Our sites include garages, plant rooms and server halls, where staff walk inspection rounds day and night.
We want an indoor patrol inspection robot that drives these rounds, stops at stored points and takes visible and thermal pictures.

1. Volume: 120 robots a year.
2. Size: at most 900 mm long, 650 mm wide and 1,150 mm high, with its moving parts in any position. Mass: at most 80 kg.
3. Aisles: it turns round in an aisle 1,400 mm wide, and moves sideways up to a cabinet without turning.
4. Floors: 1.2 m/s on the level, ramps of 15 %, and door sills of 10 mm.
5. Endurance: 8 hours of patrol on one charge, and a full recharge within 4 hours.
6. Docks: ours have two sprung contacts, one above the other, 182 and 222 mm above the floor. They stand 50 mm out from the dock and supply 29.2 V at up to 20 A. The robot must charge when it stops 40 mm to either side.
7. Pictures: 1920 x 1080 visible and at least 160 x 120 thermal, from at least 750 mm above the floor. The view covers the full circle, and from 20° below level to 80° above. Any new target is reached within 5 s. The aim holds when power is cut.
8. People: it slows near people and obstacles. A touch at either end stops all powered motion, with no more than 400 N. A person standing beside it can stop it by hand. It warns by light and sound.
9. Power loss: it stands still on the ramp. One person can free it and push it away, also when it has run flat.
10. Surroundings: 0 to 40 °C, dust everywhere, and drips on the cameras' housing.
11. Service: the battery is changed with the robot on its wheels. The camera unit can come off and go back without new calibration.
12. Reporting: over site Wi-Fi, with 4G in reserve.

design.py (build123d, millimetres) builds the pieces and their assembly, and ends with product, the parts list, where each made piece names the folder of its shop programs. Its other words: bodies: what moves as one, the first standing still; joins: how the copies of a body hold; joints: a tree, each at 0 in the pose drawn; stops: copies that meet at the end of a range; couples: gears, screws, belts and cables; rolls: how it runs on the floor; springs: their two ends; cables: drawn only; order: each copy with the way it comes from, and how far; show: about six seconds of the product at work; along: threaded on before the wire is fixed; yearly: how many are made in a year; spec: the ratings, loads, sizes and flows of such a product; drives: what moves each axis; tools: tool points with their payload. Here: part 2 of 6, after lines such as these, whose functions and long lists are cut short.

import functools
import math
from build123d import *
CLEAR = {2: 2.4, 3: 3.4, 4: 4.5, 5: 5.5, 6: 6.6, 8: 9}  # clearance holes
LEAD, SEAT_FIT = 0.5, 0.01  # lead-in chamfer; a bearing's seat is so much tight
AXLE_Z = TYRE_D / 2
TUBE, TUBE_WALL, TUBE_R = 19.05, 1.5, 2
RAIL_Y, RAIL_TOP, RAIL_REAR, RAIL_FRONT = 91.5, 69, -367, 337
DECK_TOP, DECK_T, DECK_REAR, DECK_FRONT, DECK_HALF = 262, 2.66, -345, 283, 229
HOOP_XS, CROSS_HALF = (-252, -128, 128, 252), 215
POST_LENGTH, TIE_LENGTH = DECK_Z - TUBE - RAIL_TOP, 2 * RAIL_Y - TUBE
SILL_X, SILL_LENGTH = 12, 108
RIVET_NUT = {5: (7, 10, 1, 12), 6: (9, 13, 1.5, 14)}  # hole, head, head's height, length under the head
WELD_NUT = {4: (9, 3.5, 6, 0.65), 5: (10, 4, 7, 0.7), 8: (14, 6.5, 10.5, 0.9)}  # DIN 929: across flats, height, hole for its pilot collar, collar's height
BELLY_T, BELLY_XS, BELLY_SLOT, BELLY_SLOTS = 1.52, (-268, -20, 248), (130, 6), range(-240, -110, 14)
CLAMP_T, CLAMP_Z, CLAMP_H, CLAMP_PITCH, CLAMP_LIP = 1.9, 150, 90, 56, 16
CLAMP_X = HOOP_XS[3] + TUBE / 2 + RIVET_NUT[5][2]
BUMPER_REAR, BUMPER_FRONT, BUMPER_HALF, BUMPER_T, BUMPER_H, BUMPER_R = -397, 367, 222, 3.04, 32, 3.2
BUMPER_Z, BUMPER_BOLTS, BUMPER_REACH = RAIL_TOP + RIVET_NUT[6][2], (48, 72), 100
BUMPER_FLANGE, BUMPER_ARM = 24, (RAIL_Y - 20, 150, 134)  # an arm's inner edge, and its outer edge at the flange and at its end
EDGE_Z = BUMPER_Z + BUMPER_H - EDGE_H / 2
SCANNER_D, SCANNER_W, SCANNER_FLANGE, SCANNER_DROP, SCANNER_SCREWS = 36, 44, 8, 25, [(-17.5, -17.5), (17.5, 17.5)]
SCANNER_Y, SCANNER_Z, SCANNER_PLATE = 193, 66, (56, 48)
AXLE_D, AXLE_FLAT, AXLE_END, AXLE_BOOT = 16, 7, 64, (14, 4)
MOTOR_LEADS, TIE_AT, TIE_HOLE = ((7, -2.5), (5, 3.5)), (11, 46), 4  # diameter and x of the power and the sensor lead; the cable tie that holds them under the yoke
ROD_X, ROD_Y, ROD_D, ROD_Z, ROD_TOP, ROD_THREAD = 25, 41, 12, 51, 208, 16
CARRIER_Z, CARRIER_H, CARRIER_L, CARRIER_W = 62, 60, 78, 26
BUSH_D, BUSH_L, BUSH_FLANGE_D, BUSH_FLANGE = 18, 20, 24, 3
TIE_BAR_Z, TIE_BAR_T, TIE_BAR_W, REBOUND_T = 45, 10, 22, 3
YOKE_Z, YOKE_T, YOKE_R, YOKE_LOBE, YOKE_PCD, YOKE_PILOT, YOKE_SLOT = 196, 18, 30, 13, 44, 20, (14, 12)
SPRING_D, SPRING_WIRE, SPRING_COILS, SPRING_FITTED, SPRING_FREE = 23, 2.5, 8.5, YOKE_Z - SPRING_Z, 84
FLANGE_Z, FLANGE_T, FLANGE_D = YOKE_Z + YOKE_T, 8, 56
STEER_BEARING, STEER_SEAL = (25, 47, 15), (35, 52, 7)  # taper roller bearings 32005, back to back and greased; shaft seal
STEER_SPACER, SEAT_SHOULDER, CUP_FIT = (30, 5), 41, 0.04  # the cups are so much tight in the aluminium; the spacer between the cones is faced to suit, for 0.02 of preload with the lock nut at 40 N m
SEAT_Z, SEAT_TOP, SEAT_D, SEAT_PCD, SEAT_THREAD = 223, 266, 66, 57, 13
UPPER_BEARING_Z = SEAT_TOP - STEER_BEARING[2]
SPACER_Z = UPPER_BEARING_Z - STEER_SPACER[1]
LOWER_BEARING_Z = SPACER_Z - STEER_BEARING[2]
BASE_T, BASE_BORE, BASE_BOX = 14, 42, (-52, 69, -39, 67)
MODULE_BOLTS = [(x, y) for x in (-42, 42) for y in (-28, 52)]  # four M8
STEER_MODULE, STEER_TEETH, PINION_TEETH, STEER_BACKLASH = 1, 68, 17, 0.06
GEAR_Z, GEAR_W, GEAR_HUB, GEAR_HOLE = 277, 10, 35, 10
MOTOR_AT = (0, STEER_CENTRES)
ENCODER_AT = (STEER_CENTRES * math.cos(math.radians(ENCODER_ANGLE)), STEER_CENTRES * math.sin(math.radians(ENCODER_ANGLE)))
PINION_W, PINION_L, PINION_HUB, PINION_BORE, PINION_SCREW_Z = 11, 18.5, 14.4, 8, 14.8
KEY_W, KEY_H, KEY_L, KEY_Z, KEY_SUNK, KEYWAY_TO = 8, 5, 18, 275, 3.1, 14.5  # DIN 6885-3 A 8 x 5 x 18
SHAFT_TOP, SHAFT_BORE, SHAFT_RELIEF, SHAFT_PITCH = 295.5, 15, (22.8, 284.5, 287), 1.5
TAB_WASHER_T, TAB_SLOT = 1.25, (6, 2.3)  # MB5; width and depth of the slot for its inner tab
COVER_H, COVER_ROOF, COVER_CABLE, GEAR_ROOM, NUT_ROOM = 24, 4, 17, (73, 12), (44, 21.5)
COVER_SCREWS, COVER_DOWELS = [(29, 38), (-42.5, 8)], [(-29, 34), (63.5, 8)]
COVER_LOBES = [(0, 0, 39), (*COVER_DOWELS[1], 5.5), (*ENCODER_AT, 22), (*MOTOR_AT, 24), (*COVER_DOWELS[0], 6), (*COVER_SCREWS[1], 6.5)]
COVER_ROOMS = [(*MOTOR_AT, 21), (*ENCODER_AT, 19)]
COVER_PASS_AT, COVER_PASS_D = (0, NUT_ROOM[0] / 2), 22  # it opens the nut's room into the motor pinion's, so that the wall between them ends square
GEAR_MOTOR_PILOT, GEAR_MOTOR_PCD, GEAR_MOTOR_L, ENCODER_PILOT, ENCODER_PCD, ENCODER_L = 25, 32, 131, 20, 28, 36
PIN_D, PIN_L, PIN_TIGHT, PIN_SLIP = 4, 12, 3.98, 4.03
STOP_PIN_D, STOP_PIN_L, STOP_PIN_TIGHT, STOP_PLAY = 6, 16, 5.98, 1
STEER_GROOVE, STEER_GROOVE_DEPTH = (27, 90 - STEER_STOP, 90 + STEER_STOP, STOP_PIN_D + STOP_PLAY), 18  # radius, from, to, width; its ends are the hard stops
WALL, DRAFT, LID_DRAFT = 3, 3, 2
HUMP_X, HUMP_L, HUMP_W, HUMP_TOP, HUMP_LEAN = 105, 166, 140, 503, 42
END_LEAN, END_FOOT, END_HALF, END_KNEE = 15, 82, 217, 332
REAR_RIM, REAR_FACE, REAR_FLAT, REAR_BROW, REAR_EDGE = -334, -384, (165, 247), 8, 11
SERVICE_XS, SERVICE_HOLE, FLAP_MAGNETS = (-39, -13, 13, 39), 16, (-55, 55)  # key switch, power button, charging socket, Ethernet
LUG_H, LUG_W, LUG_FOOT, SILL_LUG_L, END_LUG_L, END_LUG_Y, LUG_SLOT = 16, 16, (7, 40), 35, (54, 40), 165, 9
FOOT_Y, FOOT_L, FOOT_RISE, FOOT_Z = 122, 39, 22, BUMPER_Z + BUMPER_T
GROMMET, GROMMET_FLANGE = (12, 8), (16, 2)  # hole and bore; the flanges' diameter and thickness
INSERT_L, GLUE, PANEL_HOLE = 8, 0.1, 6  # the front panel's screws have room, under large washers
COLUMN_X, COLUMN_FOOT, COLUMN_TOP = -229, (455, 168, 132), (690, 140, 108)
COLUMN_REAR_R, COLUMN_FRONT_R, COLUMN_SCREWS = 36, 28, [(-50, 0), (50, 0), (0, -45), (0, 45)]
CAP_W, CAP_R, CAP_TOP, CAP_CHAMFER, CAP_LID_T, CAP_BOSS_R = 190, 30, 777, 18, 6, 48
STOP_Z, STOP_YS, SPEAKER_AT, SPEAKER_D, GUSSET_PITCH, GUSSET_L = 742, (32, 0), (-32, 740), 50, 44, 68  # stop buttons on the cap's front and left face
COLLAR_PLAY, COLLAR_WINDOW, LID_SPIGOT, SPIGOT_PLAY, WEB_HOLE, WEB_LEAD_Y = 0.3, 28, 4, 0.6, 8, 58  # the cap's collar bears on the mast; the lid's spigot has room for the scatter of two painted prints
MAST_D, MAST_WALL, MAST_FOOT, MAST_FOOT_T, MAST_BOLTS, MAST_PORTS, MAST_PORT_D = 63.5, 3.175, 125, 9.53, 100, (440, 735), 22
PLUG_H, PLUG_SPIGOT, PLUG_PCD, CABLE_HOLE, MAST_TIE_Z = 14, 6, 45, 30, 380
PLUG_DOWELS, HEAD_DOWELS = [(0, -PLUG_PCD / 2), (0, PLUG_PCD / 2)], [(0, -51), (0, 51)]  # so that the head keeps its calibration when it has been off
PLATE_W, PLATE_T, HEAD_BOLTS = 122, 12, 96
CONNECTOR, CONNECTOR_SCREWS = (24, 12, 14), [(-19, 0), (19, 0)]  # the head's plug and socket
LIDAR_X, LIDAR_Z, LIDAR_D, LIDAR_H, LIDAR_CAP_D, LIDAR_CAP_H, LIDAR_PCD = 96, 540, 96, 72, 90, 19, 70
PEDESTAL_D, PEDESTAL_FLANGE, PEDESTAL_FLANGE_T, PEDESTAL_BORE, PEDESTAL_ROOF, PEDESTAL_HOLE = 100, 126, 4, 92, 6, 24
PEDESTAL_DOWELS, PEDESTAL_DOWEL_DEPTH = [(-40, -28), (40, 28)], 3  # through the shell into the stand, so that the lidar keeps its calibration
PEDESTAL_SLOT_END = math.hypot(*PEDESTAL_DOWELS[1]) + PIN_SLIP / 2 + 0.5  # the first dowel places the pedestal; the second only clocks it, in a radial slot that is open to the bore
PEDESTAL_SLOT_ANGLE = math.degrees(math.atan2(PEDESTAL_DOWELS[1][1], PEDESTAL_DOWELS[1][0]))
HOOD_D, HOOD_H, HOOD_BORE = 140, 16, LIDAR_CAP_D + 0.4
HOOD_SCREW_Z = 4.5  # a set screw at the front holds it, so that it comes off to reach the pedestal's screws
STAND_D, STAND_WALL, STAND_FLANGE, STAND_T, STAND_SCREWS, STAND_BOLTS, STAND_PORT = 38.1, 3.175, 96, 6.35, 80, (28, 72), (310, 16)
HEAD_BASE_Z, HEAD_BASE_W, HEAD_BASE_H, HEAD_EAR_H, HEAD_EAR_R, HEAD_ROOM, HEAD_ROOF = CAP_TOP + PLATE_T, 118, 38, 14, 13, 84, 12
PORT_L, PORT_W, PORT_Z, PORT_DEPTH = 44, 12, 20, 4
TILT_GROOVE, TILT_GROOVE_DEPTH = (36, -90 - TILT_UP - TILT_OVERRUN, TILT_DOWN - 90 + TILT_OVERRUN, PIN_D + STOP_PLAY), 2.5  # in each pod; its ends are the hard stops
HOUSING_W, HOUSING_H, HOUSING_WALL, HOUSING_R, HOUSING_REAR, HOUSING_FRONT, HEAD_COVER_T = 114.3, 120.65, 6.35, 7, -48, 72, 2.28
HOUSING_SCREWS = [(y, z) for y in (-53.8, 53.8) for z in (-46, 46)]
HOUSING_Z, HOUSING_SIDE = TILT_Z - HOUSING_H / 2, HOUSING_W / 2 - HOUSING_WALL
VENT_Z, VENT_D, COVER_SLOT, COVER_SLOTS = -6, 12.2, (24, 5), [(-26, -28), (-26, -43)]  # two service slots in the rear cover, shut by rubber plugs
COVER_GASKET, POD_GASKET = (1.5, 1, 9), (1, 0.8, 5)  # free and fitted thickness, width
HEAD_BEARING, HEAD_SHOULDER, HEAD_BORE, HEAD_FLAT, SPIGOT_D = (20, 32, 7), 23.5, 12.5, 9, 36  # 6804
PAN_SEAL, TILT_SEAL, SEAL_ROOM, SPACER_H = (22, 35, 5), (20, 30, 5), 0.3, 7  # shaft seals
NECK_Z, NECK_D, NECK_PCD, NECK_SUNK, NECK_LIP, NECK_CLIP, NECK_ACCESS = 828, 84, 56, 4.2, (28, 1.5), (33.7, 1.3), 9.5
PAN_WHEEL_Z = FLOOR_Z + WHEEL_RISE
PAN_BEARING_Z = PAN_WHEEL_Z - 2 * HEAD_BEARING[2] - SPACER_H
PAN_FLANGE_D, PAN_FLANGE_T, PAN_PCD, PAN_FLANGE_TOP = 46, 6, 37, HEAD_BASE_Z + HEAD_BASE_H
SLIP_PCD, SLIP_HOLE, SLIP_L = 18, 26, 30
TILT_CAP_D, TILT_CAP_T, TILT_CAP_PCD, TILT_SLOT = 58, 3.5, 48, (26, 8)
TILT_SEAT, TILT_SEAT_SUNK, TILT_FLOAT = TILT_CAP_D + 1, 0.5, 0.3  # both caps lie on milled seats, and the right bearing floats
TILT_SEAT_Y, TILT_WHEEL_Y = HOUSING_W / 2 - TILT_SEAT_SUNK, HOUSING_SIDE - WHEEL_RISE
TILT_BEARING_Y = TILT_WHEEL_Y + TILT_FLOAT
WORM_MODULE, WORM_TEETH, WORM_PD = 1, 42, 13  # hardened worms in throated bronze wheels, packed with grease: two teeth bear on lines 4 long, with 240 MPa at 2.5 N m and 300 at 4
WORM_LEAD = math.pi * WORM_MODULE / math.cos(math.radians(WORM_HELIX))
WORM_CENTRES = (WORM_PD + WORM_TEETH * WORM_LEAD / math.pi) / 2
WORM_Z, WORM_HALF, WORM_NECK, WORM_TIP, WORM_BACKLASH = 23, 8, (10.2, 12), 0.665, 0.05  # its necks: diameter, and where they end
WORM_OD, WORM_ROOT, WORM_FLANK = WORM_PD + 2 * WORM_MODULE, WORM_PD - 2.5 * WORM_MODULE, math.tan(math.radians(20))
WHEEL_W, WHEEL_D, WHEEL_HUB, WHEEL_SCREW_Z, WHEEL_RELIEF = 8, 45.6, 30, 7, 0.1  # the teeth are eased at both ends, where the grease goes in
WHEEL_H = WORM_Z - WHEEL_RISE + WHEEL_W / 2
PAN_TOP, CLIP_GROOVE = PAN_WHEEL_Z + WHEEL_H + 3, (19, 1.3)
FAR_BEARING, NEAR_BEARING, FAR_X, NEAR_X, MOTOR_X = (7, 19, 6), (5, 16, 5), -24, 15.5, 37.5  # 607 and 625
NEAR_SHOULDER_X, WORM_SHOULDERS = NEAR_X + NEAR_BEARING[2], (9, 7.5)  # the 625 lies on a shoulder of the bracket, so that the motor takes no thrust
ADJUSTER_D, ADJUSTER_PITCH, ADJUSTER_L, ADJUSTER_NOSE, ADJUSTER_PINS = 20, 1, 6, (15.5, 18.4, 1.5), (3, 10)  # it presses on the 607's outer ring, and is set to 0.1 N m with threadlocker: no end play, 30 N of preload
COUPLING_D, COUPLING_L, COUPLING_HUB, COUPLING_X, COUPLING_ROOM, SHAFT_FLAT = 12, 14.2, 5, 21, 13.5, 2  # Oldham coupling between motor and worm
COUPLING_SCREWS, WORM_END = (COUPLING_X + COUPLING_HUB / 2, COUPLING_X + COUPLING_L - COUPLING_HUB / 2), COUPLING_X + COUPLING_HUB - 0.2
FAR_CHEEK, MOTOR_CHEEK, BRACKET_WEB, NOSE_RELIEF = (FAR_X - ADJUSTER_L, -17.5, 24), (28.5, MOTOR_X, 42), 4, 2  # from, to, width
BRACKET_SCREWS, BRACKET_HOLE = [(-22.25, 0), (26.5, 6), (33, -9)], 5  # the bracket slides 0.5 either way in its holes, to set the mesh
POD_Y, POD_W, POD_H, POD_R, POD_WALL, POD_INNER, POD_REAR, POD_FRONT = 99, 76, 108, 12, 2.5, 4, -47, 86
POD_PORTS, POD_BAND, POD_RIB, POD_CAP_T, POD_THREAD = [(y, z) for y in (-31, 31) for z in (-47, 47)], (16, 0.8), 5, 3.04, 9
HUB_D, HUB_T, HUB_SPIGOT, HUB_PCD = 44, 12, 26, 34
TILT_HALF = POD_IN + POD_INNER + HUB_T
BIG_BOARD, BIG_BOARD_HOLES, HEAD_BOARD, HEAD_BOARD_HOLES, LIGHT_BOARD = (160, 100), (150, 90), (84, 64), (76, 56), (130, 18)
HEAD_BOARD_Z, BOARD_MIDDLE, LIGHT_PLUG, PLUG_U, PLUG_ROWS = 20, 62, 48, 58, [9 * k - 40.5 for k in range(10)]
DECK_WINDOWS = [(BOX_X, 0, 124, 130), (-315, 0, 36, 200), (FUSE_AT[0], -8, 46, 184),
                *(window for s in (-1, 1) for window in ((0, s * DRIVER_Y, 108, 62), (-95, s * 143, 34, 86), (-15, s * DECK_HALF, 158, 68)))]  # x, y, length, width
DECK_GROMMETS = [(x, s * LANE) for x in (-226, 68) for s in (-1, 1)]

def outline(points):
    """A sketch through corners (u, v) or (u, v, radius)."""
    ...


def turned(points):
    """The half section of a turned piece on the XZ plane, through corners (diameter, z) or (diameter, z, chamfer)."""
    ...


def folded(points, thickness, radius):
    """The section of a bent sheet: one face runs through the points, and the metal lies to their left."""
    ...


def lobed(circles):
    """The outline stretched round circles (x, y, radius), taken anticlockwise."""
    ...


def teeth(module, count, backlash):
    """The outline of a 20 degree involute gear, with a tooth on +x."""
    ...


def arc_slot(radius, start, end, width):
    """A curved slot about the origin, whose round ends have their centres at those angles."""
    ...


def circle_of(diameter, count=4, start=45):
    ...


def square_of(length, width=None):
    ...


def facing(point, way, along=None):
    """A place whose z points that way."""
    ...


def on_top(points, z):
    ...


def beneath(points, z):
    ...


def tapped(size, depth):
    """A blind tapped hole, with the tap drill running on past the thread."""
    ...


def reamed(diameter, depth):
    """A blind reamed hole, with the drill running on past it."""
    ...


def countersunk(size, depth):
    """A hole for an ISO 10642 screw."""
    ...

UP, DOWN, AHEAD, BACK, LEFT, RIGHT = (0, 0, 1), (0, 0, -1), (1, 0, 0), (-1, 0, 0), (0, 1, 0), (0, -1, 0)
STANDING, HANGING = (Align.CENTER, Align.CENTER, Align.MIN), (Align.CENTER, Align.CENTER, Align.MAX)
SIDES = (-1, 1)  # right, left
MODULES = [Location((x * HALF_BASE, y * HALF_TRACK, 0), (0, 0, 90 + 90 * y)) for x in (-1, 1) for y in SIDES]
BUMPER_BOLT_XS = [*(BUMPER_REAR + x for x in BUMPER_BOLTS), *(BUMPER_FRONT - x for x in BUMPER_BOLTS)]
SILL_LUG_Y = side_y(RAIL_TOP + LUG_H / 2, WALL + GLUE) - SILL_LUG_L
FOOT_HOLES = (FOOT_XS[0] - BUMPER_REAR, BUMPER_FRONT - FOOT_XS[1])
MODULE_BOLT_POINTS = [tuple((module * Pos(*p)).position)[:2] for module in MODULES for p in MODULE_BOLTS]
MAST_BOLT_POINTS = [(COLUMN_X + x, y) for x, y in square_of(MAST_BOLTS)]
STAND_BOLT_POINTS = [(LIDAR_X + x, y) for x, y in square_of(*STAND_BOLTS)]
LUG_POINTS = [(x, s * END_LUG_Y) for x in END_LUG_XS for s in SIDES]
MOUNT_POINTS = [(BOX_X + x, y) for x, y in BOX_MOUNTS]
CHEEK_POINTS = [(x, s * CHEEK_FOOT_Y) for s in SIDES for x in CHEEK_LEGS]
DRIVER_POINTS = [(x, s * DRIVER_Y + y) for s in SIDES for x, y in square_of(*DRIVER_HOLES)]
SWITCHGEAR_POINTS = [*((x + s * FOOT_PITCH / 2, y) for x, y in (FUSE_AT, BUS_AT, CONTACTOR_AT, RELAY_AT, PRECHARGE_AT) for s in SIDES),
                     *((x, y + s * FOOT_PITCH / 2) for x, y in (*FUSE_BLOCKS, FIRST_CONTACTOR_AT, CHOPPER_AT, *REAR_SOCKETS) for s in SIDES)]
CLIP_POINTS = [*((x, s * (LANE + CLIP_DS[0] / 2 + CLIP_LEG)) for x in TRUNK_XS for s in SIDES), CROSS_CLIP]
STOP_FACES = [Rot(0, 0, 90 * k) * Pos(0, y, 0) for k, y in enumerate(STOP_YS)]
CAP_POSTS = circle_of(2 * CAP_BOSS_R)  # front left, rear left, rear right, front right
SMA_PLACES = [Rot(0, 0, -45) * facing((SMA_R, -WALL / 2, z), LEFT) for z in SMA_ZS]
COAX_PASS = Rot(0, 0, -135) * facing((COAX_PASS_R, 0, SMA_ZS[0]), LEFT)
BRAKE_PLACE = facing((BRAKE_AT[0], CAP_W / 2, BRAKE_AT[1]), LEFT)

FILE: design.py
def cap_bowl(inset):
    with BuildPart() as bowl:
        with BuildSketch(Plane.XY.offset(COLUMN_TOP[0] + inset)):
            RectangleRounded(CAP_W - 2 * inset, CAP_W - 2 * inset, CAP_R - inset)
        extrude(amount=CAP_TOP - CAP_LID_T - COLUMN_TOP[0])
        chamfer(bowl.faces().sort_by(Axis.Z)[0].edges(), CAP_CHAMFER - 0.6 * inset)
    return bowl.part


def make_column_cap():
    """A collar round the mast and a web through each post tie the walls to the mast and the head plate."""
    low, high = COLUMN_TOP[0], CAP_TOP - CAP_LID_T
    with BuildPart() as cap:
        add(cap_bowl(0))
        add(cap_bowl(WALL), mode=Mode.SUBTRACT)
        wall, floor, top, bore = (CAP_W - WALL) / 2, low + WALL - 1, high - LID_SPIGOT - LEAD, MAST_D / 2 + COLLAR_PLAY
        with BuildPart():
            with BuildSketch(Plane.XY.offset(floor)):
                Circle(bore + WALL)
                for k, (x, y) in enumerate(CAP_POSTS):
                    with Locations(Rot(0, 0, 45 + 90 * k)):
                        Rectangle(CAP_BOSS_R if y > 0 else CAP_W, WALL, align=(Align.MIN, Align.CENTER))
                with Locations(*CAP_POSTS[:2]):
                    Rectangle(WALL, CAP_W, align=(Align.CENTER, Align.MIN))  # the left ones run on beside the stop button
            extrude(amount=top - floor)
            add(cap_bowl(1), mode=Mode.INTERSECT)
        gusset = outline([(CAP_W / 2 - GUSSET_L, floor), (CAP_W / 2 - CAP_CHAMFER, floor), (wall, low + CAP_CHAMFER + 0.5), (wall, top), (CAP_W / 2 - GUSSET_L, low + CAP_CHAMFER)])
        for face in STOP_FACES:
            for side in SIDES:  # they back the wall where a stop button is struck
                extrude(face * (Plane.XZ.offset(side * GUSSET_PITCH / 2) * gusset), WALL / 2, both=True)
        with Locations(*on_top(CAP_POSTS, high)):
            Cylinder(5.5, high - low - 1, align=HANGING)
            Hole(2.5, INSERT_L + 2)
        with Locations((0, 0, high)):
            Hole(bore, high - low)
        with Locations((0, 0, low)):
            Cone(bore + 1, bore, 1, align=STANDING, mode=Mode.SUBTRACT)
        with Locations(*on_top(COLUMN_SCREWS, low + WALL)):
            Hole(2, WALL)
        with BuildSketch(Plane.YZ):
            with Locations((0, MAST_PORTS[1])):
                RegularPolygon(COLLAR_WINDOW / 2, 8, major_radius=False, rotation=22.5)
        extrude(amount=CAP_BOSS_R - 8, mode=Mode.SUBTRACT)  # for the mast's grommet
        with Locations(facing((CAP_POSTS[0][0] + WALL, WEB_LEAD_Y, STOP_Z), AHEAD), COAX_PASS * Pos(0, 0, WALL)):
            Hole(WEB_HOLE / 2, 2 * WALL)
        with Locations(*SMA_PLACES):
            Hole(CLEAR[6] / 2, WALL)
        with Locations(*(face * facing((CAP_W / 2, 0, STOP_Z), AHEAD) for face in STOP_FACES)):
            Hole(22.3 / 2, WALL)  # 22 mm stop buttons
        with Locations(BRAKE_PLACE):
            Hole(SERVICE_HOLE / 2 + 0.2, WALL)
        with Locations(facing((CAP_W / 2, *SPEAKER_AT), AHEAD)):
            with Locations((0, 0), *circle_of(16, 6, 0), *circle_of(32, 12, 0)):
                Hole(2, WALL)  # loudspeaker
    return cap.part


def make_cap_lid():
    with BuildPart() as lid:
        with BuildSketch():
            RectangleRounded(CAP_W, CAP_W, CAP_R)
        extrude(amount=CAP_LID_T)
        chamfer(lid.faces().sort_by(Axis.Z)[-1].edges(), 4)
        with BuildSketch():
            for inset, mode in ((WALL + SPIGOT_PLAY, Mode.ADD), (3 * WALL, Mode.SUBTRACT)):
                RectangleRounded(CAP_W - 2 * inset, CAP_W - 2 * inset, CAP_R - inset, mode=mode)
        extrude(amount=-LID_SPIGOT)
        with Locations((0, 0, CAP_LID_T)):
            Hole(MAST_D / 2 + 0.5, CAP_LID_T)
            with Locations(*circle_of(2 * CAP_BOSS_R)):
                Hole(CLEAR[4] / 2, CAP_LID_T)
    return lid.part


MAST_Z, MAST_TOP = DECK_TOP + MAST_FOOT_T, CAP_TOP - PLUG_H
STAND_Z, STAND_TOP = DECK_TOP + STAND_T, HUMP_TOP - WALL - STAND_T


def round_post(diameter, wall, length, ports, port_d, way):
    with BuildPart() as post:
        with BuildSketch():
            Circle(diameter / 2)
            Circle(diameter / 2 - wall, mode=Mode.SUBTRACT)
        extrude(amount=length)
        with Locations(*(facing((way[0] * diameter / 2, 0, z), way) for z in ports)):
            Hole(port_d / 2, diameter / 2)  # cable ports
    return post.part


def make_mast():
    return round_post(MAST_D, MAST_WALL, MAST_TOP - MAST_Z, [z - MAST_Z for z in MAST_PORTS], MAST_PORT_D, AHEAD)


def make_mast_foot():
    with BuildPart() as foot:
        with BuildSketch():
            RectangleRounded(MAST_FOOT, MAST_FOOT, 12)
            Circle(MAST_D / 2 - 8, mode=Mode.SUBTRACT)
            with GridLocations(MAST_BOLTS, MAST_BOLTS, 2, 2):
                Circle(CLEAR[8] / 2, mode=Mode.SUBTRACT)
        extrude(amount=MAST_FOOT_T)
    return foot.part


def make_mast_plug():
    spigot = MAST_D - 2 * MAST_WALL - 0.3
    with BuildPart() as plug:
        revolve(turned([(CABLE_HOLE, -PLUG_SPIGOT, LEAD), (spigot, -PLUG_SPIGOT, 1), (spigot, 0), (MAST_D - 0.5, 0), (MAST_D - 0.5, PLUG_H, 1), (CABLE_HOLE, PLUG_H, LEAD)]), Axis.Z)
        with Locations(*on_top(circle_of(PLUG_PCD), PLUG_H)):
            tapped(6, 13)
        with Locations(*on_top(PLUG_DOWELS, PLUG_H)):
            Hole(PIN_TIGHT / 2, PLUG_H + PLUG_SPIGOT)
    return plug.part


def make_head_plate():
    with BuildPart() as plate:
        with BuildSketch():
            RectangleRounded(PLATE_W, PLATE_W, 12)
            Circle(CABLE_HOLE / 2, mode=Mode.SUBTRACT)
        extrude(amount=PLATE_T)
        with Locations(*on_top(square_of(HEAD_BOLTS), PLATE_T)):
            Hole(3, PLATE_T)
        with Locations(*on_top(circle_of(PLUG_PCD), PLATE_T)):
            CounterBoreHole(CLEAR[6] / 2, 5.6, 6.5, PLATE_T)
        with Locations(*on_top(circle_of(2 * CAP_BOSS_R), PLATE_T)):
            countersunk(4, PLATE_T)
        with Locations(*on_top(CONNECTOR_SCREWS, PLATE_T)):
            tapped(3, 7)
        for diameter, points in ((PIN_SLIP, PLUG_DOWELS), (PIN_TIGHT, HEAD_DOWELS)):
            with Locations(*on_top(points, PLATE_T)):
                Hole(diameter / 2, PLATE_T)
    return plate.part


def make_stand_tube():
    return round_post(STAND_D, STAND_WALL, STAND_TOP - STAND_Z, [STAND_PORT[0] - STAND_Z], STAND_PORT[1], BACK)


def make_stand_flange():
    with BuildPart() as flange:
        with BuildSketch():
            RectangleRounded(STAND_FLANGE, STAND_FLANGE, 8)
            Circle(PEDESTAL_HOLE / 2, mode=Mode.SUBTRACT)
        extrude(amount=STAND_T)
        with Locations(*on_top(square_of(STAND_SCREWS), STAND_T)):
            Hole(2, STAND_T)
        with Locations(*on_top(square_of(*STAND_BOLTS), STAND_T)):
            Hole(CLEAR[5] / 2, STAND_T)
        with Locations(*on_top(PEDESTAL_DOWELS, STAND_T)):
            Hole(PIN_TIGHT / 2, STAND_T)
    return flange.part


def make_lidar_pedestal():
    height = LIDAR_Z - HUMP_TOP
    with BuildPart() as pedestal:
        revolve(turned([(PEDESTAL_BORE, 0, LEAD), (PEDESTAL_FLANGE, 0, LEAD), (PEDESTAL_FLANGE, PEDESTAL_FLANGE_T, 1), (PEDESTAL_D, PEDESTAL_FLANGE_T, 1.5), (PEDESTAL_D, height, 1.5),
                        (PEDESTAL_HOLE, height, LEAD), (PEDESTAL_HOLE, height - PEDESTAL_ROOF, LEAD), (PEDESTAL_BORE, height - PEDESTAL_ROOF)]), Axis.Z)
        with Locations(*on_top(square_of(STAND_SCREWS), PEDESTAL_FLANGE_T)):
            countersunk(4, PEDESTAL_FLANGE_T)
        with Locations(*on_top(circle_of(LIDAR_PCD, start=0), height)):
            Hole(CLEAR[4] / 2, PEDESTAL_ROOF)
        with Locations(*beneath(PEDESTAL_DOWELS[:1], 0)):
            reamed(PIN_SLIP, PEDESTAL_DOWEL_DEPTH)
        with BuildSketch():
            with Locations(Rot(0, 0, PEDESTAL_SLOT_ANGLE) * Pos(PEDESTAL_BORE / 2, 0)):
                SlotOverall(2 * PEDESTAL_SLOT_END - PEDESTAL_BORE, PIN_SLIP)
        extrude(amount=PEDESTAL_DOWEL_DEPTH, mode=Mode.SUBTRACT)
    return pedestal.part


HOOD_INSERT = facing((HOOD_BORE / 2, 0, HOOD_SCREW_Z), BACK)


def make_lidar_hood():
    with BuildPart() as hood:
        revolve(turned([(HOOD_BORE, 0, LEAD), (HOOD_D, 0, 1), (HOOD_D, 7), (HOOD_D - 14, HOOD_H - 2), (HOOD_BORE + 10, HOOD_H), (HOOD_BORE, HOOD_H)]), Axis.Z)
        with Locations(HOOD_INSERT):
            Hole(2.5, INSERT_L)
            Hole(CLEAR[4] / 2, (HOOD_D - HOOD_BORE) / 2)
    return hood.part


# ---- Frame

def square_tube(length):
    """Along z, about its middle."""
    with BuildPart() as tube:
        with BuildSketch():
            RectangleRounded(TUBE, TUBE, TUBE_R)
            RectangleRounded(TUBE - 2 * TUBE_WALL, TUBE - 2 * TUBE_WALL, TUBE_R - TUBE_WALL, mode=Mode.SUBTRACT)
        extrude(amount=length / 2, both=True)
    return tube.part


RAIL_MIDDLE = (RAIL_REAR + RAIL_FRONT) / 2
SILL_MIDDLE = RAIL_Y + (TUBE + SILL_LENGTH) / 2
RAIL_HOLES = [*((1, x - RAIL_MIDDLE, RIVET_NUT[6][0]) for x in BUMPER_BOLT_XS), *((-1, x - RAIL_MIDDLE, RIVET_NUT[5][0]) for x in BELLY_XS)]  # wall, place, diameter
CLAMP_HOLES = [(1, CLAMP_Z + s * CLAMP_PITCH / 2 - RAIL_TOP - POST_LENGTH / 2, RIVET_NUT[5][0]) for s in SIDES]
SILL_HOLES = [(1, SILL_LUG_Y - SILL_MIDDLE, CLEAR[4]), (-1, SILL_LUG_Y - SILL_MIDDLE, 9)]


def drilled_tube(length, holes):
    with BuildPart() as tube:
        add(square_tube(length))
        for wall, z, diameter in holes:
            with Locations(facing((wall * TUBE / 2, 0, z), (wall, 0, 0))):
                Hole(diameter / 2, 2 * TUBE_WALL)
    return tube.part


def make_rail():
    return drilled_tube(RAIL_FRONT - RAIL_REAR, RAIL_HOLES)


def make_post():
    return square_tube(POST_LENGTH)


def make_front_post():
    return drilled_tube(POST_LENGTH, CLAMP_HOLES)


def make_cross_tube():
    return square_tube(2 * CROSS_HALF)


def make_tie():
    return square_tube(TIE_LENGTH)


def make_sill():
    return drilled_tube(SILL_LENGTH, SILL_HOLES)


DECK_NUTS = {4: CHEEK_POINTS + DRIVER_POINTS + SWITCHGEAR_POINTS, 5: STAND_BOLT_POINTS, 8: MODULE_BOLT_POINTS + MAST_BOLT_POINTS}


def make_deck():
    half = [(DECK_REAR, END_HALF - 20, 5), (REAR_RIM + 4, END_HALF - 20, 3), (REAR_RIM + 4, DECK_HALF, 5), (DECK_FRONT, DECK_HALF, 5), (DECK_FRONT, 50, 4), (CLAMP_X, 50, 4)]
    with BuildPart() as deck:
        with BuildSketch():
            add(outline([*half, *((x, -y, r) for x, y, r in half[::-1])]))
            with Locations(*(module * Pos(0, -SEAT_D) for module in MODULES)):
                SlotCenterToCenter(2 * SEAT_D, SEAT_D + 1, 90, mode=Mode.SUBTRACT)  # each module slides in from the side
            for x, y, length, width in DECK_WINDOWS:
                with Locations((x, y)):
                    RectangleRounded(length, width, 8, mode=Mode.SUBTRACT)
            for diameter, points in ((CLEAR[4], LUG_POINTS[2:] + MOUNT_POINTS + CLIP_POINTS), (GROMMET[0], DECK_GROMMETS), *((WELD_NUT[size][2], nuts) for size, nuts in DECK_NUTS.items())):
                with Locations(*points):
                    Circle(diameter / 2, mode=Mode.SUBTRACT)
            with Locations(*LUG_POINTS[:2]):
                SlotOverall(LUG_SLOT, CLEAR[4], 90, mode=Mode.SUBTRACT)
        extrude(amount=DECK_T)
    return deck.part


def make_scanner_plate():
    """It is welded to the sill's side; the scanner hangs through it from z = 0."""
    with BuildPart() as plate:
        with BuildSketch():
            RectangleRounded(*SCANNER_PLATE, 3)
            Circle(SCANNER_D / 2 + LEAD, mode=Mode.SUBTRACT)
        extrude(amount=-DECK_T)
        with Locations(*SCANNER_SCREWS):
            Hole(1.5, DECK_T)
    return plate.part


BELLY_POINTS = [(x, s * RAIL_Y) for s in SIDES for x in BELLY_XS]


def make_belly_plate():
    with BuildPart() as plate:
        with BuildSketch():
            with Locations(((BELLY_XS[0] + BELLY_XS[-1]) / 2, 0)):
                RectangleRounded(BELLY_XS[-1] - BELLY_XS[0] + 50, 2 * RAIL_Y + TUBE, 6)
            with Locations(*BELLY_POINTS):
                Circle(CLEAR[5] / 2, mode=Mode.SUBTRACT)
            with Locations(*((x, 0) for x in BELLY_SLOTS)):
                SlotOverall(*BELLY_SLOT, 90, mode=Mode.SUBTRACT)  # air inlet
        extrude(amount=-BELLY_T)
    return plate.part


def make_battery_clamp():
    with BuildPart() as clamp:
        extrude(Plane.YZ * folded([(-CLAMP_H / 2, CLAMP_LIP), (-CLAMP_H / 2, 0), (CLAMP_H / 2, 0), (CLAMP_H / 2, CLAMP_LIP)], CLAMP_T, 2), RAIL_Y + TUBE / 2, both=True)
        with Locations(*on_top(square_of(2 * RAIL_Y, CLAMP_PITCH), CLAMP_T)):
            Hole(CLEAR[5] / 2, CLAMP_T)
    return clamp.part


BUMPER_POINTS = [(x, s * RAIL_Y) for x in BUMPER_BOLTS for s in SIDES]


def bumper_plan(start):
    """The corners of the flange and its arms, from the left end round to the right, both at that x."""
    inner, root, tip = BUMPER_ARM
    half = [(start, BUMPER_HALF), (BUMPER_FLANGE, BUMPER_HALF, 4), (BUMPER_FLANGE, root, 8), (BUMPER_REACH, tip, 6), (BUMPER_REACH, RAIL_Y - 11, 4), (BUMPER_FLANGE, inner, 8)]
    return [*half, *((x, -y, *r) for x, y, *r in half[::-1])]


def make_bumper_bar():
    with BuildPart() as bar:
        extrude(Plane.XZ * folded([(0, BUMPER_H), (0, 0), (BUMPER_REACH + 1, 0)], BUMPER_T, BUMPER_R), BUMPER_HALF + 1, both=True)
        extrude(outline(bumper_plan(-1)), BUMPER_H, mode=Mode.INTERSECT)
        with Locations(*on_top(BUMPER_POINTS, BUMPER_T)):
            Hole(CLEAR[6] / 2, BUMPER_T)
        with BuildSketch():
            with Locations(*((x, s * FOOT_Y) for x in FOOT_HOLES for s in SIDES)):
                SlotOverall(LUG_SLOT, CLEAR[4], 90)
        extrude(amount=BUMPER_T, mode=Mode.SUBTRACT)
        with Locations(facing((0, 0, EDGE_Z - BUMPER_Z), BACK)):
            Hole(4, BUMPER_T)  # the switch edge's lead
    return bar.part


# ---- Wheel module

ROD_POINTS = [(s * ROD_X, ROD_Y) for s in SIDES]
YOKE_PIN, GEAR_PIN = (0, -YOKE_PCD / 2), (0, STEER_GROOVE[0])
TIE_POINTS, GEAR_HOLES = [(s * TIE_AT[0], TIE_AT[1]) for s in SIDES], circle_of(49, 8, 90)[1:]


def make_module_base():
    x0, x1, y0, y1 = BASE_BOX
    with BuildPart() as base:
        extrude(outline([(x0, y0, 9), (-x0, y0, 9), (x1, 0, 12), (x1, 25, 12), (-x0, y1, 12), (x0, y1, 12)]), BASE_T)
        with Locations((0, 0, BASE_T)):
            Hole(BASE_BORE / 2, BASE_T)
            for diameter, points in ((CLEAR[8], MODULE_BOLTS), (5, COVER_SCREWS), (PIN_TIGHT, COVER_DOWELS)):
                with Locations(*points):
                    Hole(diameter / 2, BASE_T)
            with Locations(*circle_of(SEAT_PCD)):
                CounterBoreHole(CLEAR[5] / 2, 4.75, 5.5, BASE_T)
        Cylinder(SEAT_D / 2, SEAT_TOP - DECK_TOP, align=STANDING, mode=Mode.SUBTRACT)  # pilot for the bearing seat
    return base.part


def make_bearing_seat():
    top, lower, upper = (z - SEAT_Z for z in (SEAT_TOP, SPACER_Z, UPPER_BEARING_Z))
    bore, seal = STEER_BEARING[1] - CUP_FIT, STEER_SEAL[2] + SEAL_ROOM
    with BuildPart() as seat:
        revolve(turned([(STEER_SEAL[1], 0, LEAD), (SEAT_D - 0.06, 0, 1), (SEAT_D - 0.06, top, LEAD), (bore, top, LEAD), (bore, upper), (SEAT_SHOULDER, upper), (SEAT_SHOULDER, lower),
                        (bore, lower), (bore, seal, LEAD), (STEER_SEAL[1], seal)]), Axis.Z)
        with Locations(*on_top(circle_of(SEAT_PCD), top)):
            tapped(5, SEAT_THREAD)
    return seat.part


def spacer(bore, outside, height):
    with BuildPart() as ring:
        revolve(turned([(bore, 0), (outside, 0, LEAD), (outside, height, LEAD), (bore, height)]), Axis.Z)
    return ring.part


def make_steering_spacer():
    return spacer(STEER_BEARING[0] + 0.1, *STEER_SPACER)


def tab_slot():
    """It runs from the keyway out through the thread."""
    with BuildSketch(Plane.YZ) as slot:
        with Locations((0, SHAFT_TOP - FLANGE_Z - 6)):
            SlotOverall(24, TAB_SLOT[0], 90)
    return slot.sketch


def make_steering_shaft():
    shoulder, journal, top = (z - FLANGE_Z for z in (LOWER_BEARING_Z, SEAT_TOP, SHAFT_TOP))
    neck, neck_from, neck_to = SHAFT_RELIEF[0], SHAFT_RELIEF[1] - FLANGE_Z, SHAFT_RELIEF[2] - FLANGE_Z
    size = STEER_BEARING[0]
    with BuildPart() as shaft:
        revolve(turned([(SHAFT_BORE, -4, LEAD), (YOKE_PILOT - 0.03, -4, LEAD), (YOKE_PILOT - 0.03, 0), (FLANGE_D, 0, LEAD), (FLANGE_D, FLANGE_T, LEAD), (STEER_SEAL[0], FLANGE_T),
                        (STEER_SEAL[0], shoulder, 1), (size + SEAT_FIT, shoulder), (size + SEAT_FIT, journal), (size - 0.03, journal + 0.2), (size - 0.03, neck_from), (neck, neck_from),
                        (neck, neck_to), (size - 0.03, neck_to), (size - 0.03, top, 1), (SHAFT_BORE, top, LEAD)]), Axis.Z)  # k6 journal, gear seat, M25 x 1.5
        with Locations(*on_top([*circle_of(YOKE_PCD)], FLANGE_T)):
            Hole(2.5, FLANGE_T)
        with Locations((*YOKE_PIN, FLANGE_T)):
            Hole(PIN_TIGHT / 2, FLANGE_T)
        with BuildSketch(Plane.YZ.offset(size / 2 - KEY_SUNK)):
            with Locations((0, KEY_Z - FLANGE_Z)):
                SlotOverall(KEY_L, KEY_W - 0.02, 90)  # P9
        extrude(amount=KEY_H, mode=Mode.SUBTRACT)
        extrude(Pos(size / 2 - TAB_SLOT[1], 0, 0) * tab_slot(), KEY_H, mode=Mode.SUBTRACT)
    return shaft.part


def make_steering_gear():
    low, size = GEAR_Z - SEAT_TOP, STEER_BEARING[0]
    with BuildPart() as gear:
        extrude(Plane.XY.offset(low) * teeth(STEER_MODULE, STEER_TEETH, STEER_BACKLASH), GEAR_W)
        revolve(turned([(0, 0), (GEAR_HUB, 0, LEAD), (GEAR_HUB, low), (0, low)]), Axis.Z)
        revolve(turned([(0, 0), (size + 2 * LEAD, 0), (size, LEAD), (size, low + GEAR_W - LEAD), (size + 2 * LEAD, low + GEAR_W), (0, low + GEAR_W)]), Axis.Z, mode=Mode.SUBTRACT)
        Box(KEYWAY_TO, KEY_W, low + GEAR_W, align=(Align.MIN, Align.CENTER, Align.MIN), mode=Mode.SUBTRACT)
        with Locations((*GEAR_PIN, low + GEAR_W)):
            Hole(STOP_PIN_TIGHT / 2, GEAR_W)
        with Locations(*on_top(GEAR_HOLES, low + GEAR_W)):
            Hole(GEAR_HOLE / 2, GEAR_W)  # to save weight
    return gear.part


def make_pinion():
    with BuildPart() as pinion:
        extrude(teeth(STEER_MODULE, PINION_TEETH, STEER_BACKLASH), PINION_W)
        revolve(turned([(0, PINION_W), (PINION_HUB, PINION_W), (PINION_HUB, PINION_L, LEAD), (0, PINION_L)]), Axis.Z)
        with Locations((0, 0, PINION_L)):
            CounterSinkHole(PINION_BORE / 2, PINION_BORE / 2 + LEAD, PINION_L, 90)
        with Locations(facing((PINION_HUB / 2, 0, PINION_SCREW_Z), AHEAD)):
            Hole(1.5, PINION_HUB / 2)
    return pinion.part


def cover_room():
    with BuildSketch() as room:
        for x, y, radius in COVER_ROOMS:
            with Locations((x, y)):
                Circle(radius)
        with Locations(COVER_PASS_AT):
            Circle(COVER_PASS_D / 2)
    return room.sketch


MOTOR_SCREWS = [(MOTOR_AT[0] + x, MOTOR_AT[1] + y) for x, y in circle_of(GEAR_MOTOR_PCD)]
ENCODER_SCREWS = [(ENCODER_AT[0] + x, ENCODER_AT[1] + y) for x, y in circle_of(ENCODER_PCD)]


def make_gear_cover():
    ceiling = COVER_H - COVER_ROOF
    with BuildPart() as cover:
        extrude(lobed(COVER_LOBES), COVER_H)
        Cylinder(GEAR_ROOM[0] / 2, GEAR_ROOM[1], align=STANDING, mode=Mode.SUBTRACT)
        Cylinder(NUT_ROOM[0] / 2, NUT_ROOM[1], align=STANDING, mode=Mode.SUBTRACT)
        extrude(cover_room(), ceiling, mode=Mode.SUBTRACT)  # pinions
        extrude(arc_slot(*STEER_GROOVE), STEER_GROOVE_DEPTH, mode=Mode.SUBTRACT)
        for diameter, points in ((COVER_CABLE, [(0, 0)]), (GEAR_MOTOR_PILOT + 0.1, [MOTOR_AT]), (ENCODER_PILOT + 0.1, [ENCODER_AT]), (CLEAR[5], COVER_SCREWS), (PIN_SLIP, COVER_DOWELS)):
            with Locations(*on_top(points, COVER_H)):
                Hole(diameter / 2, COVER_H)
        for size, points in ((4, MOTOR_SCREWS), (3, ENCODER_SCREWS)):
            with Locations(*beneath(points, ceiling)):
                countersunk(size, COVER_ROOF)
    return cover.part

def make_yoke():
    with BuildPart() as yoke:
        extrude(lobed([(0, 0, YOKE_R), *((x, y, YOKE_LOBE) for x, y in ROD_POINTS[::-1])]), YOKE_T)
        for diameter, points in ((YOKE_PILOT, [(0, 0)]), (PIN_SLIP, [YOKE_PIN]), (CLEAR[6], ROD_POINTS), (TIE_HOLE, TIE_POINTS)):
            with Locations(*on_top(points, YOKE_T)):
                Hole(diameter / 2, YOKE_T)
        with Locations(*beneath(ROD_POINTS, 0)):
            Hole(ROD_D / 2, ROD_TOP - YOKE_Z)
        with Locations(*beneath(circle_of(YOKE_PCD), 0)):
            CounterBoreHole(CLEAR[5] / 2, 4.75, 5.5, YOKE_T)
        Box(YOKE_SLOT[0], 2 * ROD_Y, YOKE_SLOT[1], align=(Align.CENTER, Align.MIN, Align.MIN), mode=Mode.SUBTRACT)  # way for the motor's leads
    return yoke.part


def make_guide_rod():
    length = ROD_TOP - ROD_Z
    with BuildPart() as rod:
        revolve(turned([(0, 0), (ROD_D - 0.04, 0, LEAD), (ROD_D - 0.04, length, LEAD), (0, length)]), Axis.Z)
        with Locations(Pos(0, 0, length), facing((0, 0, 0), DOWN)):
            tapped(6, ROD_THREAD)
    return rod.part


def make_hub_carrier():
    with BuildPart() as carrier:
        with BuildSketch():
            RectangleRounded(CARRIER_L, CARRIER_W, 8)
            with GridLocations(2 * ROD_X, 0, 2, 1):
                Circle(BUSH_D / 2, mode=Mode.SUBTRACT)
        extrude(amount=CARRIER_H)
        with Locations(facing((0, CARRIER_W / 2, AXLE_Z - CARRIER_Z), LEFT)):
            Hole(AXLE_D / 2, CARRIER_W)
        with Locations(facing((0, 0, 0), DOWN)):
            Hole(3, AXLE_Z - CARRIER_Z)  # set screw on the axle's flat
    return carrier.part


def make_tie_bar():
    with BuildPart() as bar:
        with BuildSketch():
            SlotCenterToCenter(2 * ROD_X, TIE_BAR_W)
        extrude(amount=TIE_BAR_T)
        ends = [(s * ROD_X, 0) for s in SIDES]
        with Locations(*on_top(ends, TIE_BAR_T)):
            Hole(ROD_D / 2, TIE_BAR_Z + TIE_BAR_T - ROD_Z)
        with Locations(*beneath(ends, 0)):
            countersunk(6, TIE_BAR_T)
    return bar.part


def make_spring():
    return sleeve(SPRING_D - 2 * SPRING_WIRE, SPRING_D, SPRING_FITTED)


# ---- Head

def make_head_base():
    with BuildPart() as base:
        with BuildSketch():
            RectangleRounded(HEAD_BASE_W, HEAD_BASE_W, 11)
        extrude(amount=HEAD_BASE_H)
        chamfer(base.faces().sort_by(Axis.Z)[-1].edges(), 4)
        with BuildSketch(Plane.XY.offset(HEAD_EAR_H)):
            with GridLocations(HEAD_BOLTS + 20, HEAD_BOLTS + 20, 2, 2):
                RectangleRounded(2 * HEAD_EAR_R + 14, 2 * HEAD_EAR_R + 14, HEAD_EAR_R - 3)
        extrude(amount=HEAD_BASE_H, mode=Mode.SUBTRACT)  # corners let down for the bolts
        Cylinder(HEAD_ROOM / 2, HEAD_BASE_H - HEAD_ROOF, align=STANDING, mode=Mode.SUBTRACT)
        with Locations((0, 0, HEAD_BASE_H)):
            CounterBoreHole(SLIP_HOLE / 2, PAN_FLANGE_D / 2, PAN_FLANGE_T, HEAD_ROOF)  # pilot for the pan shaft's flange
        for diameter, points in ((CLEAR[4], circle_of(PAN_PCD)), (CLEAR[6], square_of(HEAD_BOLTS))):
            with Locations(*on_top(points, HEAD_BASE_H)):
                Hole(diameter / 2, HEAD_BASE_H)
        with Locations(*beneath(HEAD_DOWELS, 0)):
            reamed(PIN_SLIP, PIN_L / 2 + 1)
        with BuildSketch(Plane.YZ.offset(-HEAD_BASE_W / 2)):
            with Locations((0, PORT_Z)):
                SlotOverall(PORT_L, PORT_W)
        extrude(amount=PORT_DEPTH, mode=Mode.SUBTRACT)  # recess of the service port; the socket behind its plug is left out
    return base.part


def make_pan_shaft():
    """It stands still on the base; z = 0 is the top of its flange."""
    shoulder, seat, groove, top = (z - PAN_FLANGE_TOP for z in (PAN_BEARING_Z, PAN_WHEEL_Z, PAN_WHEEL_Z + WHEEL_H, PAN_TOP))
    size = HEAD_BEARING[0]
    with BuildPart() as shaft:
        revolve(turned([(HEAD_BORE, -PAN_FLANGE_T, LEAD), (PAN_FLANGE_D - 0.05, -PAN_FLANGE_T, LEAD), (PAN_FLANGE_D - 0.05, 0, LEAD), (PAN_SEAL[0], 0), (PAN_SEAL[0], shoulder, 0.3),
                        (size + SEAT_FIT, shoulder), (size + SEAT_FIT, seat), (size - 0.03, seat + 0.2), (size - 0.03, groove), (CLIP_GROOVE[0], groove), (CLIP_GROOVE[0], groove + CLIP_GROOVE[1]),
                        (size - 0.03, groove + CLIP_GROOVE[1]), (size - 0.03, top, LEAD), (HEAD_BORE, top, LEAD)]), Axis.Z)
        with Locations(*circle_of(PAN_PCD)):
            Hole(2, PAN_FLANGE_T)
        with Locations(*beneath(circle_of(SLIP_PCD, 2, 0), -PAN_FLANGE_T)):
            tapped(2, 5)
        with Locations((-size, 0, seat + WHEEL_SCREW_Z)):
            Box(2 * (size - HEAD_FLAT), size, 8, mode=Mode.SUBTRACT)
    return shaft.part


PAN_BRACKET_POINTS = [(x, y - WORM_CENTRES) for x, y in BRACKET_SCREWS]
TILT_BRACKET_POINTS = [(x, WORM_CENTRES - y) for x, y in BRACKET_SCREWS]


def make_neck():
    """It carries the pan bearings and their seal; z = 0 is its lower face."""
    flange, clip, shoulder = (z - NECK_Z for z in (HOUSING_Z, PAN_BEARING_Z, PAN_WHEEL_Z))
    bore, top, seal = HEAD_BEARING[1] - SEAT_FIT, shoulder + NECK_LIP[1], PAN_SEAL[2] + SEAL_ROOM
    with BuildPart() as neck:
        revolve(turned([(PAN_SEAL[1], 0, LEAD), (NECK_D, 0, 1), (NECK_D, flange, LEAD), (SPIGOT_D - 0.04, flange), (SPIGOT_D - 0.04, top, LEAD), (NECK_LIP[0], top), (NECK_LIP[0], shoulder),
                        (bore, shoulder), (bore, clip), (NECK_CLIP[0], clip), (NECK_CLIP[0], clip - NECK_CLIP[1]), (bore, clip - NECK_CLIP[1]), (bore, seal, LEAD), (PAN_SEAL[1], seal)]), Axis.Z)
        with Locations(*beneath(circle_of(NECK_PCD, start=0), 0)):
            CounterBoreHole(CLEAR[4] / 2, 4, NECK_SUNK, flange)
        with Locations(*beneath(PAN_BRACKET_POINTS[:2], 0)):
            Hole(NECK_ACCESS / 2, flange)  # for the key that sets the pan worm
    return neck.part


def make_pan_spacer():
    return spacer(NECK_LIP[0], HEAD_BEARING[1] - 0.1, SPACER_H)


def make_pan_sleeve():
    """It lies between the inner rings, and is faced to the length of the spacer between the outer ones."""
    return spacer(HEAD_BEARING[0] + 0.1, HEAD_SHOULDER, SPACER_H)


TILT_PINS = [facing((0, s * HOUSING_W / 2, -TILT_GROOVE[0]), (0, s, 0)) for s in SIDES]


def make_head_housing():
    """A length of tube along x, about the crossing of the pan and tilt axes."""
    with BuildPart() as housing:
        with BuildSketch(Plane.YZ.offset(HOUSING_REAR)):
            RectangleRounded(HOUSING_W, HOUSING_H, HOUSING_R)
            RectangleRounded(2 * HOUSING_SIDE, HOUSING_H - 2 * HOUSING_WALL, HOUSING_R - HOUSING_WALL, mode=Mode.SUBTRACT)
        extrude(amount=HOUSING_FRONT - HOUSING_REAR)
        floor, flanks = facing((0, 0, -HOUSING_H / 2), DOWN), [facing((0, s * HOUSING_W / 2, 0), (0, s, 0)) for s in SIDES]
        with Locations(floor, *flanks):
            Hole(SPIGOT_D / 2, HOUSING_WALL)
        with Locations(floor):
            with Locations(*circle_of(NECK_PCD, start=0)):
                Hole(2, HOUSING_WALL)
        with Locations(*flanks):
            Hole(TILT_SEAT / 2, TILT_SEAT_SUNK)
            with Locations(*circle_of(TILT_CAP_PCD, start=0)):
                Hole(1.5, HOUSING_WALL)
        with Locations(*TILT_PINS):
            Hole(PIN_TIGHT / 2, HOUSING_WALL)
        with Locations(*beneath(PAN_BRACKET_POINTS, -HOUSING_H / 2), *(facing((x, -HOUSING_W / 2, z), RIGHT) for x, z in TILT_BRACKET_POINTS)):
            Hole(BRACKET_HOLE / 2, HOUSING_WALL)
        with Locations(*(facing((x, y, z), way) for x, way in ((HOUSING_REAR, BACK), (HOUSING_FRONT, AHEAD)) for y, z in HOUSING_SCREWS)):
            tapped(3, 8)
    return housing.part


def head_cover(holes, slots=()):
    with BuildPart() as cover:
        with BuildSketch():
            RectangleRounded(HOUSING_W, HOUSING_H, HOUSING_R)
            for diameter, points in ((CLEAR[3], HOUSING_SCREWS), *holes):
                with Locations(*points):
                    Circle(diameter / 2, mode=Mode.SUBTRACT)
            for point in slots:
                with Locations(point):
                    SlotOverall(*COVER_SLOT, mode=Mode.SUBTRACT)
        extrude(amount=HEAD_COVER_T)
    return cover.part


def gasket(length, width, corners, screws, sizes):
    thickness, _, rim = sizes
    with BuildPart() as frame:
        with BuildSketch():
            RectangleRounded(length, width, corners[0])
            RectangleRounded(length - 2 * rim, width - 2 * rim, corners[1], mode=Mode.SUBTRACT)
            with Locations(*screws):
                Circle(CLEAR[3] / 2, mode=Mode.SUBTRACT)
        extrude(amount=thickness)
    return frame.part


def make_cover_gasket():
    return gasket(HOUSING_W, HOUSING_H, (HOUSING_R, 3), HOUSING_SCREWS, COVER_GASKET)


def make_pod_gasket():
    return gasket(POD_W, POD_H, (POD_R, 16), POD_PORTS, POD_GASKET)


HEAD_STANDOFFS = [(y, HEAD_BOARD_Z + z) for y, z in square_of(*HEAD_BOARD_HOLES)]


def make_head_rear_cover():
    return head_cover([(4.2, HEAD_STANDOFFS), (VENT_D, [(0, VENT_Z)])], COVER_SLOTS)


def make_head_front_cover():
    return head_cover([])


def make_tilt_cap():
    """z = 0 lies on its seat in the housing's side."""
    bore, end, seal = HEAD_BEARING[1] - SEAT_FIT, TILT_BEARING_Y - TILT_SEAT_Y, TILT_CAP_T - TILT_SEAL[2]
    shoulder = end + HEAD_BEARING[2]
    with BuildPart() as cap:
        revolve(turned([(bore, end, LEAD), (SPIGOT_D - 0.04, end, LEAD), (SPIGOT_D - 0.04, 0), (TILT_CAP_D, 0), (TILT_CAP_D, TILT_CAP_T, LEAD), (TILT_SEAL[1], TILT_CAP_T, LEAD), (TILT_SEAL[1], seal),
                        (NECK_LIP[0], seal), (NECK_LIP[0], shoulder), (bore, shoulder)]), Axis.Z)
        with Locations(*on_top(circle_of(TILT_CAP_PCD, start=0), TILT_CAP_T)):
            countersunk(3, TILT_CAP_T)
    return cap.part


TILT_FLATS = [WHEEL_SCREW_Z - TILT_WHEEL_Y, *(s * (TILT_HALF - HUB_T / 2) for s in SIDES)]


def make_tilt_shaft():
    """The left bearing is pressed on and locates it; wheel and right bearing slide on."""
    size, collar, journal = HEAD_BEARING[0], WHEEL_H - TILT_WHEEL_Y, TILT_BEARING_Y + HEAD_BEARING[2]
    with BuildPart() as shaft:
        revolve(turned([(HEAD_BORE, -TILT_HALF, LEAD), (size - 0.03, -TILT_HALF, LEAD), (size - 0.03, collar), (HEAD_SHOULDER, collar, LEAD), (HEAD_SHOULDER, TILT_BEARING_Y, LEAD),
                        (size + SEAT_FIT, TILT_BEARING_Y), (size + SEAT_FIT, journal), (size - 0.03, journal + 0.2), (size - 0.03, TILT_HALF, LEAD), (HEAD_BORE, TILT_HALF, LEAD)]), Axis.Z)
        with Locations(*((-size, 0, z) for z in TILT_FLATS)):
            Box(2 * (size - HEAD_FLAT), size, 8, mode=Mode.SUBTRACT)
        with BuildSketch(Plane.YZ):
            SlotOverall(*TILT_SLOT, 90)
        extrude(amount=-size, mode=Mode.SUBTRACT)  # the cameras' cables go in here
    return shaft.part


def wheel_teeth(height):
    """The section that the worm's thread leaves of its wheel, so far from the wheel's middle plane."""
    pitch, hob_tip = WORM_CENTRES - WORM_PD / 2, WORM_PD - WORM_ROOT / 2
    root = WORM_CENTRES - math.sqrt(hob_tip**2 - height**2)
    radii = [root + depth * WORM_MODULE for depth in (0, 1.2, 2.4)]

    def flank(radius, side, roll):
        below = WORM_CENTRES - radius * math.cos(roll)
        gap = (WORM_TIP - WORM_BACKLASH) / 2 + (math.hypot(below, height) - WORM_ROOT / 2) * WORM_FLANK - WHEEL_RELIEF * (2 * height / WHEEL_W) ** 4
        return roll - (radius * math.sin(roll) - WORM_LEAD * math.atan2(height, below) / math.tau - side * gap) / pitch

    flanks = [[Vector(r, 0).rotate(Axis.Z, math.degrees(pick(flank(r, side, math.radians(roll)) for roll in range(-20, 21)))) for r in radii] for side, pick in zip(SIDES, (max, min))]
    with BuildSketch() as sketch:
        edges = []
        for k in range(WORM_TEETH):
            first, second, following = ([point.rotate(Axis.Z, (k + n // 2) * 360 / WORM_TEETH) for point in flanks[n % 2]] for n in range(3))
            edges += [Edge.make_three_point_arc(*first), Edge.make_line(first[2], second[2]), Edge.make_three_point_arc(*second), Edge.make_line(second[0], following[0])]
        make_face(edges)
    return sketch.sketch


def wheel_blank():
    size, low = HEAD_BEARING[0], WHEEL_H - WHEEL_W
    return turned([(size, 0, LEAD), (HEAD_SHOULDER, 0), (HEAD_SHOULDER, 2), (WHEEL_HUB, 2, LEAD), (WHEEL_HUB, low), (WHEEL_D, low), (WHEEL_D, WHEEL_H), (size, WHEEL_H, LEAD)])


def make_worm_wheel():
    middle = WHEEL_H - WHEEL_W / 2
    with BuildPart() as wheel:
        loft([Plane.XY.offset(middle + k * WHEEL_W / 4) * wheel_teeth(k * WHEEL_W / 4) for k in range(-2, 3)])
        Cylinder(WHEEL_HUB / 2 + 1, WHEEL_H - WHEEL_W, align=STANDING)
        revolve(wheel_blank(), Axis.Z, mode=Mode.INTERSECT)
        with Locations((0, 0, middle)):
            Torus(WORM_CENTRES, WORM_PD / 2 - WORM_MODULE, mode=Mode.SUBTRACT)  # throat
        with Locations(facing((-WHEEL_HUB / 2, 0, WHEEL_SCREW_Z), BACK)):
            Hole(2, WHEEL_HUB / 2)
        with Locations(facing((0, -WHEEL_HUB / 2, WHEEL_SCREW_Z), RIGHT)):
            Hole(2.05, 2.2)  # home magnet
            with Locations((0, 0, -2.2)):
                Cone(0, 2.05, 1.2, align=HANGING, mode=Mode.SUBTRACT)
    return wheel.part


WORM_JOURNALS = [(FAR_BEARING[0] + SEAT_FIT / 2, FAR_X, FAR_X + FAR_BEARING[2]), (NEAR_BEARING[0] + SEAT_FIT / 2, NEAR_X, NEAR_SHOULDER_X), (NEAR_BEARING[0] - 0.02, NEAR_SHOULDER_X, WORM_END)]  # diameter, from, to


def worm_blank(stock=0):
    """With so much stock on the diameter of its journals."""
    (far, near, stub), shoulder, (neck, neck_end) = (journal[0] + stock for journal in WORM_JOURNALS), WORM_JOURNALS[0][2], WORM_NECK
    return turned([(0, FAR_X), (far, FAR_X, 0.3), (far, shoulder), (WORM_SHOULDERS[0], shoulder), (WORM_SHOULDERS[0], -neck_end), (neck, -neck_end), (neck, -WORM_HALF), (WORM_OD, -WORM_HALF),
                   (WORM_OD, WORM_HALF), (neck, WORM_HALF), (neck, neck_end), (WORM_SHOULDERS[1], neck_end), (WORM_SHOULDERS[1], NEAR_X), (near, NEAR_X), (near, NEAR_SHOULDER_X),
                   (stub, NEAR_SHOULDER_X + 0.2), (stub, WORM_END, 0.3), (0, WORM_END)])


def make_worm():
    """Single start, right hand; z = 0 is where it meshes, and the motor lies toward +z."""
    mouth = WORM_TIP / 2 + (WORM_OD + 0.4 - WORM_ROOT) / 2 * WORM_FLANK  # the hardened flanks are polished instead of ground
    with BuildPart(mode=Mode.PRIVATE) as turn:
        section = Plane.XZ * outline([(WORM_ROOT / 2, -WORM_TIP / 2), (WORM_OD / 2 + 0.2, -mouth), (WORM_OD / 2 + 0.2, mouth), (WORM_ROOT / 2, WORM_TIP / 2)])
        with BuildLine():
            helix = Helix(WORM_LEAD, WORM_LEAD, WORM_PD / 2)
        sweep(section, helix, is_frenet=True)
    with BuildPart() as worm:
        revolve(worm_blank(), Axis.Z)
        for k in range(-3, 4):
            add(Pos(0, 0, (k - 0.5) * WORM_LEAD) * turn.part, mode=Mode.SUBTRACT)
        with Locations((0, SHAFT_FLAT, COUPLING_X)):
            Box(COUPLING_D, COUPLING_D, COUPLING_HUB, align=(Align.CENTER, Align.MIN, Align.MIN), mode=Mode.SUBTRACT)  # flat for the coupling's set screw
    return worm.part


def make_worm_adjuster():
    """Its nose lies on the far bearing's outer ring at z = 0."""
    recess, nose, rise = ADJUSTER_NOSE
    with BuildPart() as adjuster:
        revolve(turned([(0, -ADJUSTER_L), (ADJUSTER_D, -ADJUSTER_L, LEAD), (ADJUSTER_D, -rise, LEAD), (nose, -rise), (nose, 0, 0.2), (recess, 0), (recess, -1), (0, -1)]), Axis.Z)
        with Locations(*beneath(circle_of(ADJUSTER_PINS[1], 2, 90), -ADJUSTER_L)):
            Hole(ADJUSTER_PINS[0] / 2, ADJUSTER_L)  # for a pin spanner
    return adjuster.part


def bracket_plan(*corner):
    narrow, wide = FAR_CHEEK[2] / 2, MOTOR_CHEEK[2] / 2
    half = [(FAR_CHEEK[0], narrow), (MOTOR_CHEEK[0], narrow, *corner), (MOTOR_CHEEK[0], wide), (MOTOR_CHEEK[1], wide)]
    with BuildSketch() as plan:
        add(outline([*half, *((x, -y, *r) for x, y, *r in half[::-1])]))
        with Locations((0, WORM_CENTRES)):
            Circle(SPIGOT_D / 2 + 1, mode=Mode.SUBTRACT)
    return plan.sketch
